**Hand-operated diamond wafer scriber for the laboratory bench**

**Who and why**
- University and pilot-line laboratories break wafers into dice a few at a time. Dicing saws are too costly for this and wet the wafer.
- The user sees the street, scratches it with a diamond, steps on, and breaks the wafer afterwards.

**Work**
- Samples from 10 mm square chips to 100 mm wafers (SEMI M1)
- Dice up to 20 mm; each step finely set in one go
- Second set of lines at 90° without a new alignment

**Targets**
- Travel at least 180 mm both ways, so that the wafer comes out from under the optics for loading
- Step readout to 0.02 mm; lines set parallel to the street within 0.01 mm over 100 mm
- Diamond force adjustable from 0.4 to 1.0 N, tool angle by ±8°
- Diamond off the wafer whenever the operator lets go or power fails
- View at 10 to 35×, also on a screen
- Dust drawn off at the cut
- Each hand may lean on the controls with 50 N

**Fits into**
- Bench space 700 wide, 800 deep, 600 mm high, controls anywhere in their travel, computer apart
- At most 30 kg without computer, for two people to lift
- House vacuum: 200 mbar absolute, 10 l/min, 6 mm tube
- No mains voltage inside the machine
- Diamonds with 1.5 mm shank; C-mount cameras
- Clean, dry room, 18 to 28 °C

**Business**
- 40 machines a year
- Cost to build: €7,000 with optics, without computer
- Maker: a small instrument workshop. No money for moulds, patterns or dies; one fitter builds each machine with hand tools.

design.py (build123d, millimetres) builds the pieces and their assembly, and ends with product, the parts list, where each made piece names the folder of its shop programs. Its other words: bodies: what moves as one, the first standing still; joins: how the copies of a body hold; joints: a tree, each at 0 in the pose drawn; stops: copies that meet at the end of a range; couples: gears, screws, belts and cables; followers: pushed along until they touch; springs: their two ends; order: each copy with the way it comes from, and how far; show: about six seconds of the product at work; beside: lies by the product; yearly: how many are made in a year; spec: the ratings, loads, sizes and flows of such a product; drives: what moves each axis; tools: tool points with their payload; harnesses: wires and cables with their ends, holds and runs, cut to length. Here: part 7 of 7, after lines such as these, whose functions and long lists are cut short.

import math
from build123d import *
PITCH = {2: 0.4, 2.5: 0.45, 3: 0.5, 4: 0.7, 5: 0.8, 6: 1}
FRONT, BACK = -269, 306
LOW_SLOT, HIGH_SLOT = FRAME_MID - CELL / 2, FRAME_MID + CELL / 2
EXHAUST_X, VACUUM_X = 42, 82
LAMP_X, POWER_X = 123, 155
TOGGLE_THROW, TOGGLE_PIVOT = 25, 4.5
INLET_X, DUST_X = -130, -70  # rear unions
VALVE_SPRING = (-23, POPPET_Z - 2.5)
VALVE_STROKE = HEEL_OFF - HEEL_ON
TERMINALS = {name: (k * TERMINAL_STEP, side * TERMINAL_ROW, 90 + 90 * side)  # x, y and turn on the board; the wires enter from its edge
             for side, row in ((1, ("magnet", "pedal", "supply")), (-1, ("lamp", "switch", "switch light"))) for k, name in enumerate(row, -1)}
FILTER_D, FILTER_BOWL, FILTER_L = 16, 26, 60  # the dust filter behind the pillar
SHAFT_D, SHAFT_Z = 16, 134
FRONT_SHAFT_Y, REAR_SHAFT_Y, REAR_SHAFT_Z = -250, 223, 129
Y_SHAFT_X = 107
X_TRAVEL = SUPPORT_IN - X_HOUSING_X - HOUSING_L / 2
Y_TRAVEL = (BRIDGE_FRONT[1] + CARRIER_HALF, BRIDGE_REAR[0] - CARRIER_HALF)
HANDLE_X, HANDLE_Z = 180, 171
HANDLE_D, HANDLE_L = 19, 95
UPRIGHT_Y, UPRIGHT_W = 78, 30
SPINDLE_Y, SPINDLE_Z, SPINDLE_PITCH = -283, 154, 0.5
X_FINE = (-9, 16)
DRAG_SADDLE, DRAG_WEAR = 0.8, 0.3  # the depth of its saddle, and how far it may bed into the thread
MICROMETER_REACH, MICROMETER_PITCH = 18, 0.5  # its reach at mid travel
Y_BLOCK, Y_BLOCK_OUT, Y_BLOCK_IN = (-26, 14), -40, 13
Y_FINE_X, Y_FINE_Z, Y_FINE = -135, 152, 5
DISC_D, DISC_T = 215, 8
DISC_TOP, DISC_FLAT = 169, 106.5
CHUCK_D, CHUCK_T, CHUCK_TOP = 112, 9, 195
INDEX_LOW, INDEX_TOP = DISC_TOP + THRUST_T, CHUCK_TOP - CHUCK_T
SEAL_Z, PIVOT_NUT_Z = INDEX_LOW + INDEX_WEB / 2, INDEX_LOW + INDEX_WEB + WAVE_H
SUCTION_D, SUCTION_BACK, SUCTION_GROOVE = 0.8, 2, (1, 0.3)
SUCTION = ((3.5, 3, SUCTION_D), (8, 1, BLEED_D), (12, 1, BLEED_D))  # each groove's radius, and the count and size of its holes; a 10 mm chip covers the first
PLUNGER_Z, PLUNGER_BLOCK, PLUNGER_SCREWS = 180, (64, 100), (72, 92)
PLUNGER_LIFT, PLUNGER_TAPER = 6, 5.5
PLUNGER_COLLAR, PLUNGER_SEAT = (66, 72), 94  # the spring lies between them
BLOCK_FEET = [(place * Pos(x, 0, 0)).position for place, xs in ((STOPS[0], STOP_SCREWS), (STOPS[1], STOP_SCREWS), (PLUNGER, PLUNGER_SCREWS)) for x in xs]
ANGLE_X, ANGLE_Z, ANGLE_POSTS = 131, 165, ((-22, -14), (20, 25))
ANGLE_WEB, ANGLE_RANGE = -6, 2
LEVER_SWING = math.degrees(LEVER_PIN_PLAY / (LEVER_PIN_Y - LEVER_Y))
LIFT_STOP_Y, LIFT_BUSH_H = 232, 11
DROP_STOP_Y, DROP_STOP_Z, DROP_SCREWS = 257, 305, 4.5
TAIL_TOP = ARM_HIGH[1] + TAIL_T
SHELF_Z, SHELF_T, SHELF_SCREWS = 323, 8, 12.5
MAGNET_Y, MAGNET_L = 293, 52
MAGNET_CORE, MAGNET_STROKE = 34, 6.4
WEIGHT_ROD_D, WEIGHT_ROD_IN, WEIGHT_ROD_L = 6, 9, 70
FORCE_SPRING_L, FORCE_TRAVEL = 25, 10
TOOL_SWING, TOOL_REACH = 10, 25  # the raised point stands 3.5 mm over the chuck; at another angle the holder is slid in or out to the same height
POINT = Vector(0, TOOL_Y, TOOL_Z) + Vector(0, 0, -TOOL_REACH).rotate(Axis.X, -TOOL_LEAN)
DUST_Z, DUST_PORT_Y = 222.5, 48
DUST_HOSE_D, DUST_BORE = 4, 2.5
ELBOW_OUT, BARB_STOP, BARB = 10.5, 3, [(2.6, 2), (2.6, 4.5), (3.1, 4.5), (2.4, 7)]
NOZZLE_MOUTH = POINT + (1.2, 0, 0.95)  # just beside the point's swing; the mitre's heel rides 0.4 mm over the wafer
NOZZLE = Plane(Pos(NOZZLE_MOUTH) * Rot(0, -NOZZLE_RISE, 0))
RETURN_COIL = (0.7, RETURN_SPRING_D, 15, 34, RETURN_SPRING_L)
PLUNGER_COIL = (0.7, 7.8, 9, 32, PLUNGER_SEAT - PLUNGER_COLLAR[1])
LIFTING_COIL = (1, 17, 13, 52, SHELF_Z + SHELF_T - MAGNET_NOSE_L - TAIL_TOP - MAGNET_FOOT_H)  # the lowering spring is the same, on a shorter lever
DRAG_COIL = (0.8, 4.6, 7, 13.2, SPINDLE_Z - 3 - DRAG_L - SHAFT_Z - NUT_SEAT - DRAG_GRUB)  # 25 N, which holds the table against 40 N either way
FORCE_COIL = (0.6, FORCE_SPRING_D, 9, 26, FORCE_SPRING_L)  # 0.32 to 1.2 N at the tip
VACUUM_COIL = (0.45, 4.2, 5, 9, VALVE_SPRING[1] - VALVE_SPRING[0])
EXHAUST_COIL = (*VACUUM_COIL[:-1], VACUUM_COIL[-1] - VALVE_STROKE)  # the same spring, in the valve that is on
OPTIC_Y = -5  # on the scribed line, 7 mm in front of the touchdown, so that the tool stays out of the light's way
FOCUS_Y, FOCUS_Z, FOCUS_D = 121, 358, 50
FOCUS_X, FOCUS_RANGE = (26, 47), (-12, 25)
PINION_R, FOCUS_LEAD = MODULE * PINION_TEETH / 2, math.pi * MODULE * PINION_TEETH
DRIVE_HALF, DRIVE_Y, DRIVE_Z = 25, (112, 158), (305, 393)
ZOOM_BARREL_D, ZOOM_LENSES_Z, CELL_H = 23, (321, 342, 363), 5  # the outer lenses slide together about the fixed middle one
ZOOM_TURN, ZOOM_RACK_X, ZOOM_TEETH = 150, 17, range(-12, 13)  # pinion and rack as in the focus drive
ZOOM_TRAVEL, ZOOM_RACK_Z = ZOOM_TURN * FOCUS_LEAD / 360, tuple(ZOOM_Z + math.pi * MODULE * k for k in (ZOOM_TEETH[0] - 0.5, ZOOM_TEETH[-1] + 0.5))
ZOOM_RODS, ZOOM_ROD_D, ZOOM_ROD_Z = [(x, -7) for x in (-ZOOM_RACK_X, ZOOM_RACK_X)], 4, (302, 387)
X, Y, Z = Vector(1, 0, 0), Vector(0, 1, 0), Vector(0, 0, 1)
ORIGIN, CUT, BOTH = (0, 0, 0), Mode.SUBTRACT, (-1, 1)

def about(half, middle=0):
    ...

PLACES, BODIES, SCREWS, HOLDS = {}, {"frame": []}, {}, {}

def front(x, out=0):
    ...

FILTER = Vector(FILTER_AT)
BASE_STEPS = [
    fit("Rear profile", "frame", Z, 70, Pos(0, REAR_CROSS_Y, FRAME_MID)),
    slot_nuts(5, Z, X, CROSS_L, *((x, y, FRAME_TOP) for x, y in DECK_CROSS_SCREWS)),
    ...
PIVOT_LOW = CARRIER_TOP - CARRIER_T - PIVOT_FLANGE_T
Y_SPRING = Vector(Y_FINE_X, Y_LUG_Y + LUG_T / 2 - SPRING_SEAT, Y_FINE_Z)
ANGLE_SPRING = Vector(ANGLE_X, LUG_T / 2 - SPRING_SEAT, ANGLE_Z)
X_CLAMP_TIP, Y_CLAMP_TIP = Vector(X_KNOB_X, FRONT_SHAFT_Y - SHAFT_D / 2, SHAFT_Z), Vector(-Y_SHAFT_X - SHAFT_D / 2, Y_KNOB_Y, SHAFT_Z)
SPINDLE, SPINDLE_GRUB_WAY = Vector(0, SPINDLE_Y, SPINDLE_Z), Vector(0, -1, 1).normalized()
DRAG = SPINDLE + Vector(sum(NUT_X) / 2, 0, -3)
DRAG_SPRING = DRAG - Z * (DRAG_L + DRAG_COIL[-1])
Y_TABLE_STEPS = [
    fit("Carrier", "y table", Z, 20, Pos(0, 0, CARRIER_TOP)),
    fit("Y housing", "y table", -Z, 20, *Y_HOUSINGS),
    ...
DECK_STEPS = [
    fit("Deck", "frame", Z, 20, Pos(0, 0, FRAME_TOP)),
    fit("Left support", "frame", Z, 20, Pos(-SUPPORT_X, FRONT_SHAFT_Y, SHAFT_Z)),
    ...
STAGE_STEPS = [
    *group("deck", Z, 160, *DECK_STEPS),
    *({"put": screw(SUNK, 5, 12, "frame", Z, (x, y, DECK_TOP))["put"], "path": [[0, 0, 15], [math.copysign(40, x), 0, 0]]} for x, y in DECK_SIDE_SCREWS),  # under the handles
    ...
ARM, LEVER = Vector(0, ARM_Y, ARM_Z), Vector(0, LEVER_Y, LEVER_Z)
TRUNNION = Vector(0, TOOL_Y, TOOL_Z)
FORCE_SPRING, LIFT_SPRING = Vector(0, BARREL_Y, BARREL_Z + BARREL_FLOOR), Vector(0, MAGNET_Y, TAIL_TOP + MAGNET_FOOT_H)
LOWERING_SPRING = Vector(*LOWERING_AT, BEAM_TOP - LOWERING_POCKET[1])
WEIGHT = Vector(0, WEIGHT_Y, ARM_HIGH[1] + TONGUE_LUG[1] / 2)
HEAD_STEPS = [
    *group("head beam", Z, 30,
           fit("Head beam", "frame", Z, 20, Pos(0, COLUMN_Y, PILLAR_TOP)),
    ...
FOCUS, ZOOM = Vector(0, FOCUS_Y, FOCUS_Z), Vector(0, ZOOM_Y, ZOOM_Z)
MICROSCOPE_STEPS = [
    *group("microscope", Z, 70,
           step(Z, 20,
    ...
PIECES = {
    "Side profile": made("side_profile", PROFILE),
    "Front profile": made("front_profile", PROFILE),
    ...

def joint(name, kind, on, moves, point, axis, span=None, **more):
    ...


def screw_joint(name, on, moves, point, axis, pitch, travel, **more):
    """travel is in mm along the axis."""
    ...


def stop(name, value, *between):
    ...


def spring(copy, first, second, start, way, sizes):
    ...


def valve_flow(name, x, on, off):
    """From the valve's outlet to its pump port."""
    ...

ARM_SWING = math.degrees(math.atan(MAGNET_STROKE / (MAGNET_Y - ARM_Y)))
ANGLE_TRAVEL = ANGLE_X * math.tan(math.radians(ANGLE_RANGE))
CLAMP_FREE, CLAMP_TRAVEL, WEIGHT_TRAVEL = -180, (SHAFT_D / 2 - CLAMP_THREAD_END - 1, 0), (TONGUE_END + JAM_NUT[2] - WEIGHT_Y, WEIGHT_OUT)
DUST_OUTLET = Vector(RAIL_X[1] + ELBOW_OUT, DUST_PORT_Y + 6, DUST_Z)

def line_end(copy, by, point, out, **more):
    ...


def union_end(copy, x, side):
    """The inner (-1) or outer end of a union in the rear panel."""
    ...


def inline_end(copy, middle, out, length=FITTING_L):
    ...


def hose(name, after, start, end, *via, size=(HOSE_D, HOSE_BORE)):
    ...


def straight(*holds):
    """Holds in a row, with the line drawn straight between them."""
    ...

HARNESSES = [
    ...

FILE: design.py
    hose("Filter hose", "Dust filter-1", union_end("Bulkhead union-2", DUST_X, 1), inline_end("Dust filter-1", FILTER, -Z, FILTER_L), 165, (-28, 358, 70)),
    # Its last span bows clear of the arm and meets the lever near its axle, so that it doesn't load the tip
    hose("Head hose", "@dust pipe", inline_end("Dust filter-1", FILTER, Z, FILTER_L), line_end("Hose elbow-1", "fitting", (DUST_OUTLET.X, DUST_PORT_Y + BARB_STOP, DUST_Z), Y),
         125, (32, 348, 238), *straight("beam clip 2", "beam clip 1"), 174, (52, 135, 240), size=(DUST_HOSE_D, DUST_BORE)),
]

product = {
    "name": "Manual diamond wafer scriber",
    "yearly": 40,
    "pieces": {**PIECES, **SCREWS},
    "bodies": BODIES,
    "beside": ["Computer stand-1", "Computer case-1", "Computer screen-1", "Computer plug-1"],  # the computer is a unit of its own, on its own foot
    "joins": [
        *([f"Ball bush-{k}", f"Y housing-{k}", "clamp"] for k in (1, 2, 3, 4)),
        *([f"Terminal block-{k + 1}", "Driver board-1", "solder"] for k in range(len(TERMINALS))),
        *([f"Y shaft-{k}", bridge, "clamp"] for k in (1, 2) for bridge in ("Front bridge-1", "Rear bridge-1")),
        ["Knob-1", "Index plunger-1", "press"], ["Knob-2", "Clamp screw-1", "press"], ["Knob-3", "Clamp screw-2", "press"],
        ["Pivot bush-1", "Angle disc-1", "press"], ["Pivot bush-2", "Index plate-1", "press"],
        ["Centring ring-1", "Index plate-1", "press"], ["Spindle bush-1", "Spindle arm-1", "press"],
        ["Dowel pin 6x24-1", "Index plate-1", "press"], ["Dowel pin 6x24-2", "Head beam-1", "press"], ["Dowel pin 6x24-3", "Chuck-1", "glue"],
        ["Dowel pin 4x24-1", "Tool block-1", "press"], ["Dowel pin 4x12-1", "Tool block-1", "press"], ["Dowel pin 2x8-1", "Collar-1", "press"],
        *([f"Bearing outer ring-{k}", seat, "press"] for k, seat in ((1, "Head beam-1"), (3, "Left rail-1"), (4, "Right rail-1"))),  # the second slides under its spring
        ["Dowel pin 6x40-1", "Column-1", "press"], ["Micrometer bush-1", "Tail plate-1", "press"], ["Glide pad-1", "Y clamp block-1", "press"],
        ["Clinch nut M4-1", "Magnet rear cover-1", "press"],
        ["Drop tube-1", "Push-in fitting-1", "press"], ["Drop elbow-1", "Drop tube-1", "press"],  # pushed by hand into the collet and over the barb
        ["Dust nozzle-1", "Dust hose-1", "press"],  # the hose is stretched over the pipe
        ["Dust filter-1", "Filter holder-1", "snap"], ["Hole plug-1", "Deck-1", "snap"], *([f"Slot cover-{k}", "Pillar-1", "snap"] for k in (1, 2)),
        ["USB plug-1", "Camera-1", "press"], ["Computer plug-1", "Computer case-1", "press"], ["Magnet plug-1", "Magnet socket-1", "press"],  # plugged in by hand, and held by their contacts
        ["Wafer-1", "Chuck-1", "rests"],  # for scribing, the vacuum holds it too
    ],
    # The micrometer heads run 13 mm; their joints list the part of it that is used
    "joints": [
        joint("x", "slide", "frame", "x clamp block", (0, FRONT_SHAFT_Y, SHAFT_Z), X, about(X_TRAVEL), after={"x clamp": CLAMP_FREE}, holds_by=["Clamp screw-2", "X shaft-1"]),
        screw_joint("x clamp", "x clamp block", "x clamp screw", X_CLAMP_TIP, Y, PITCH[6], CLAMP_TRAVEL, comes_out=True),
        joint("x fine", "slide", "x clamp block", "x table", (0, FRONT_SHAFT_Y, SHAFT_Z), X, X_FINE),
        joint("x spindle", "hinge", "x table", "x spindle", SPINDLE, X, [360 * mm / SPINDLE_PITCH for mm in X_FINE]),
        joint("drag", "slide", "x clamp block", "drag plug", DRAG, Z, about(DRAG_WEAR)),
        joint("scribe", "slide", "x table", "y clamp block", (-Y_SHAFT_X, 0, SHAFT_Z), Y, Y_TRAVEL, after={"y clamp": CLAMP_FREE}, holds_by=["Clamp screw-1", "Y shaft-1"]),
        screw_joint("y clamp", "y clamp block", "y clamp screw", Y_CLAMP_TIP, X, PITCH[6], CLAMP_TRAVEL, comes_out=True),
        screw_joint("y micrometer", "y clamp block", "y thimble", (Y_FINE_X, Y_BLOCK[0], Y_FINE_Z), Y, MICROMETER_PITCH, about(Y_FINE)),
        joint("y fine", "slide", "y clamp block", "y table", (-Y_SHAFT_X, 0, SHAFT_Z), Y, about(Y_FINE)),
        screw_joint("angle micrometer", "y table", "angle thimble", (ANGLE_X, ANGLE_POSTS[0][1], ANGLE_Z), Y, MICROMETER_PITCH, about(ANGLE_TRAVEL)),
        joint("angle", "hinge", "y table", "disc", (0, 0, DISC_TOP - DISC_T / 2), Z, about(ANGLE_RANGE)),
        joint("index knob", "slide", "disc", "plunger", (0, -PLUNGER_SEAT, PLUNGER_Z), -Y, (0, PLUNGER_LIFT)),
        joint("index", "hinge", "disc", "index plate", (0, 0, SEAL_Z), Z, (0, 90), after={"index knob": PLUNGER_LIFT}, holds_by=["Index plunger-1", "Index band-1"]),
        joint("chuck", "hinge", "index plate", "chuck", (0, 0, INDEX_TOP), Z, lifts_off=True),  # the vacuum keeps its setting
        joint("magnet", "slide", "frame", "magnet plunger", (0, MAGNET_Y, SHELF_Z), Z, (0, MAGNET_STROKE)),  # it comes to rest on the tongue, so that its stroke changes with the raised height
        joint("arm", "hinge", "frame", "arm", ARM, X, (0, ARM_SWING + 0.1)),
        joint("tool lever", "hinge", "arm", "lever", LEVER, X, (-LEVER_SWING, 0)),
        joint("tool angle", "hinge", "lever", "tool", TRUNNION, X, about(TOOL_SWING), holds_by=[TILT_LOCKS["put"][0], "Dowel pin 4x24-1"]),
        screw_joint("tip load", "lever", "force nut", FORCE_SPRING + Z * FORCE_SPRING_L, -Z, PITCH[3], (0, FORCE_TRAVEL)),  # backed off further, the spring goes slack and the nut comes off
        screw_joint("raised height", "arm", "lift thimble", (0, LIFT_STOP_Y, TAIL_TOP + LIFT_BUSH_H), -Z, MICROMETER_PITCH, (-1, 3), after={"magnet": MAGNET_STROKE}),  # it is also turned with the tool up, and then moves the arm
        screw_joint("lowered height", "frame", "drop thimble", (0, DROP_STOP_Y, DROP_STOP_Z), -Z, MICROMETER_PITCH, (-1, 4)),
        screw_joint("descent", "arm", "counterweight", WEIGHT, Y, PITCH[WEIGHT_ROD_D], WEIGHT_TRAVEL, holds_by=[WEIGHT_LOCK_SCREW["put"][0], "Weight rod-1"]),
        joint("focus", "slide", "frame", "microscope", (0, DRIVE_Y[0], FOCUS_Z), Z, FOCUS_RANGE),
        joint("focus knob", "hinge", "frame", "focus knob", FOCUS, -X, [360 * mm / FOCUS_LEAD for mm in FOCUS_RANGE], holds_by=["Focus pinion-1", "Focus housing-1"]),
        joint("zoom", "hinge", "microscope", "zoom knob", ZOOM, X, about(ZOOM_TURN), holds_by=["Zoom shaft-1", "Zoom body-1"]),
        joint("zoom slide", "slide", "microscope", "zoom lenses", (ZOOM_RACK_X, OPTIC_Y + ZOOM_RODS[1][1], ZOOM_LENSES_Z[1]), -Z, about(ZOOM_TRAVEL)),
        joint("exhaust", "hinge", "frame", "exhaust lever", (EXHAUST_X, FRONT - TOGGLE_PIVOT, HIGH_SLOT), X, (0, 2 * TOGGLE_THROW), holds_by=["Toggle lever-1", "Toggle valve-1"]),
        joint("vacuum", "hinge", "frame", "vacuum lever", (VACUUM_X, FRONT - TOGGLE_PIVOT, HIGH_SLOT), X, (-2 * TOGGLE_THROW, 0), holds_by=["Toggle lever-2", "Toggle valve-2"]),
        joint("exhaust poppet", "slide", "frame", "exhaust stem", (EXHAUST_X, FRONT, HIGH_SLOT), Y, (-VALVE_STROKE - 0.05, 0.05)),
        joint("vacuum poppet", "slide", "frame", "vacuum stem", (VACUUM_X, FRONT, HIGH_SLOT), Y, (-0.05, VALVE_STROKE + 0.05)),
        joint("power", "slide", "frame", "power button", (POWER_X, FRONT, HIGH_SLOT), Y, (0, 1.5), holds_by=["Power button-1", "Power switch-1"]),
    ],
    "stops": [
        stop("x", -X_TRAVEL, "X housing-1", "Left support-1"), stop("x", X_TRAVEL, "X housing-2", "Right support-1"),
        stop("x fine", X_FINE[0], "Spindle knob-1", "Nut bracket-1"), stop("x fine", X_FINE[1], "Spindle collar-1", "Nut bracket-1"),
        stop("scribe", Y_TRAVEL[0], "Y housing-1", "Front bridge-1"), stop("scribe", Y_TRAVEL[1], "Y housing-2", "Rear bridge-1"),
        stop("index knob", 0, "Index plunger-1", "Index band-1"), stop("index knob", PLUNGER_LIFT, "Index plunger-1", "Plunger block-1"),
        stop("index", 0, "Dowel pin 6x24-1", "Grub screw M5x25-1"), stop("index", 90, "Dowel pin 6x24-1", "Grub screw M5x25-2"),
        *(stop("tool angle", angle, "Dowel pin 2x8-1", "Ear-1") for angle in about(TOOL_SWING)),
        stop("arm", 0, "Micrometer thimble-3", "Dowel pin 6x24-2"),
        stop("tool lever", 0, "Left rail-1", LEVER_STOP_SCREW["put"][0]), stop("tool lever", -LEVER_SWING, "Right rail-1", LEVER_PIN["put"][0]),
        stop("tip load", round(360 * FORCE_TRAVEL / PITCH[3]), FORCE_STOP_SCREW["put"][0], "Force rod-1"),
        *(stop("descent", round(360 * mm / PITCH[WEIGHT_ROD_D]), "Counterweight-1", end) for mm, end in zip(WEIGHT_TRAVEL, ("Thin nut M6-1", "Lock nut M6-1"))),
    ],
    "couples": [
        {"follows": "x fine", "drive": "x spindle", "ratio": SPINDLE_PITCH / 360, "between": ["Nut bracket-1", "X spindle-1"]},
        {"follows": "focus", "drive": "focus knob", "ratio": FOCUS_LEAD / 360, "between": ["Focus rack-1", "Focus pinion-1"]},
        {"follows": "zoom slide", "drive": "zoom", "ratio": FOCUS_LEAD / 360, "between": ["Zoom rack-1", "Zoom shaft-1"]},
    ],
    "followers": [
        {"joint": "drag", "between": ["Drag plug-1", "X spindle-1"], "toward": 1},
        {"joint": "y fine", "between": ["Dowel pin 4x18-2", "Micrometer thimble-2"], "toward": -1},
        {"joint": "angle", "between": ["Dowel pin 4x18-1", "Micrometer thimble-1"], "toward": -1},
        {"joint": "arm", "between": ["Tail plate-1", "Plunger foot-1"], "toward": 1},
        {"joint": "tool lever", "between": ["Diamond tool-1", "Wafer-1"], "toward": 1},
        {"joint": "exhaust poppet", "between": ["Valve stem-1", "Toggle lever-1"], "toward": -1},
        {"joint": "vacuum poppet", "between": ["Valve stem-2", "Toggle lever-2"], "toward": -1},
    ],
    "springs": [
        spring("Return spring-1", "disc", "y table", ANGLE_SPRING, Y, RETURN_COIL),
        spring("Return spring-2", "y table", "y clamp block", Y_SPRING, Y, RETURN_COIL),
        spring("Drag spring-1", "x clamp block", "drag plug", DRAG_SPRING, Z, DRAG_COIL),
        spring("Plunger spring-1", "plunger", "disc", (0, -PLUNGER_COLLAR[1], PLUNGER_Z), -Y, PLUNGER_COIL),
        spring("Lifting spring-1", "magnet plunger", "frame", LIFT_SPRING, Z, LIFTING_COIL),
        spring("Lowering spring-1", "frame", "arm", LOWERING_SPRING, Z, LIFTING_COIL),
        spring("Force spring-1", "arm", "force nut", FORCE_SPRING, Z, FORCE_COIL),
        spring("Exhaust valve spring-1", "frame", "exhaust stem", front(EXHAUST_X, VALVE_SPRING[0]).position, -Y, EXHAUST_COIL),
        spring("Vacuum valve spring-1", "frame", "vacuum stem", front(VACUUM_X, VALVE_SPRING[0]).position, -Y, VACUUM_COIL),
    ],
    "drives": [{"joint": "magnet", "by": ["Magnet case-1", "Magnet plunger-1"], "rated": 8, "peak": 20, "speed": 250, "brake": False}],  # it lifts 4.5 to 5.5 N of spring and plunger
    "tools": [{"on": "Chuck-1", "at": [0, 0, CHUCK_TOP], "payload_kg": 0.13},  # a wafer and the greatest tip load
              {"on": "Diamond tool-1", "at": list(POINT), "payload_kg": 0}],
    "harnesses": HARNESSES,
    "order": [*BASE_STEPS, *STAGE_STEPS, *HEAD_STEPS, *MICROSCOPE_STEPS],
    "show": [
        {"move": {"power": 1.5, "vacuum": -2 * TOGGLE_THROW, "x clamp": CLAMP_FREE, "y clamp": CLAMP_FREE, "focus knob": 90}, "seconds": 0.4},
        {"move": {"x": -70, "scribe": -110, "zoom": ZOOM_TURN}, "seconds": 0.7},
        {"move": {"x": 50, "scribe": 80, "focus knob": 0}, "seconds": 0.8},
        {"move": {"x": 0, "scribe": 33, "angle micrometer": 720, "y micrometer": 720}, "seconds": 0.6},
        {"move": {"x clamp": 0, "magnet": MAGNET_STROKE}, "seconds": 0.4},
        {"move": {"scribe": -31}, "seconds": 1},
        {"move": {"magnet": 0, "index knob": PLUNGER_LIFT}, "seconds": 0.4},
        {"move": {"index": 90, "scribe": 21, "x spindle": 3600}, "seconds": 0.9},
        {"move": {"index knob": 0, "magnet": MAGNET_STROKE}, "seconds": 0.4},
        {"move": {"scribe": -11}, "seconds": 0.7},
        {"move": {"magnet": 0}, "seconds": 0.4},
    ],
    "spec": {
        "grams": 27000,
        "wafer": 100, "volts": 24, "watts": 13, "mbar": 200, "range_c": [18, 28],  # 9 W for magnet, board and lamps, and 4 W for the ring light
        "vacuum": ["Chuck-1", "Index plate-1", "Hollow pivot-1"],
        "flows": [
            {"of": "vacuum", "bar": -0.8, "in": [SUCTION[0][0], 0, CHUCK_TOP - 1], "out": [0, 0, PIVOT_LOW - 2], "bore": SUCTION_D},
            {"of": "air", "bar": -0.8, "in": list(NOZZLE_MOUTH + NOZZLE.x_dir * 6), "out": list(DUST_OUTLET), "bore": 1.5},  # the pressure with the nozzle blocked
            valve_flow("vacuum", VACUUM_X, -2 * TOGGLE_THROW, 0),
            valve_flow("exhaust", EXHAUST_X, 0, 2 * TOGGLE_THROW),
        ],
        "work": [
            {"drive": "x spindle", "by": "finger", "out": "x fine", "travel": 25, "newtons": 10},
            {"drive": "y micrometer", "by": "finger", "out": "y fine", "travel": 10, "newtons": 10},
            {"drive": "angle micrometer", "by": "finger", "out": "angle", "travel": 4, "newtons": 500},
            {"drive": "magnet", "by": "motor", "out": "arm", "travel": 2.3, "newtons": 170, "rated": 8},  # the greatest tip load; the magnet frees the arm, and the lowering spring gives this moment
        ],
        "loads": [{"on": f"Handle-{k}", "newtons": 50, "way": [0, 0, -1], "at": [side * HANDLE_X, UPRIGHT_Y - HANDLE_L / 2, HANDLE_Z]} for k, side in enumerate(BOTH, 1)],  # a resting hand
        "mates": [["Chuck-1", "wafer chuck 100", [0, 0, CHUCK_TOP], [0, 0, 1]]],
    },
}
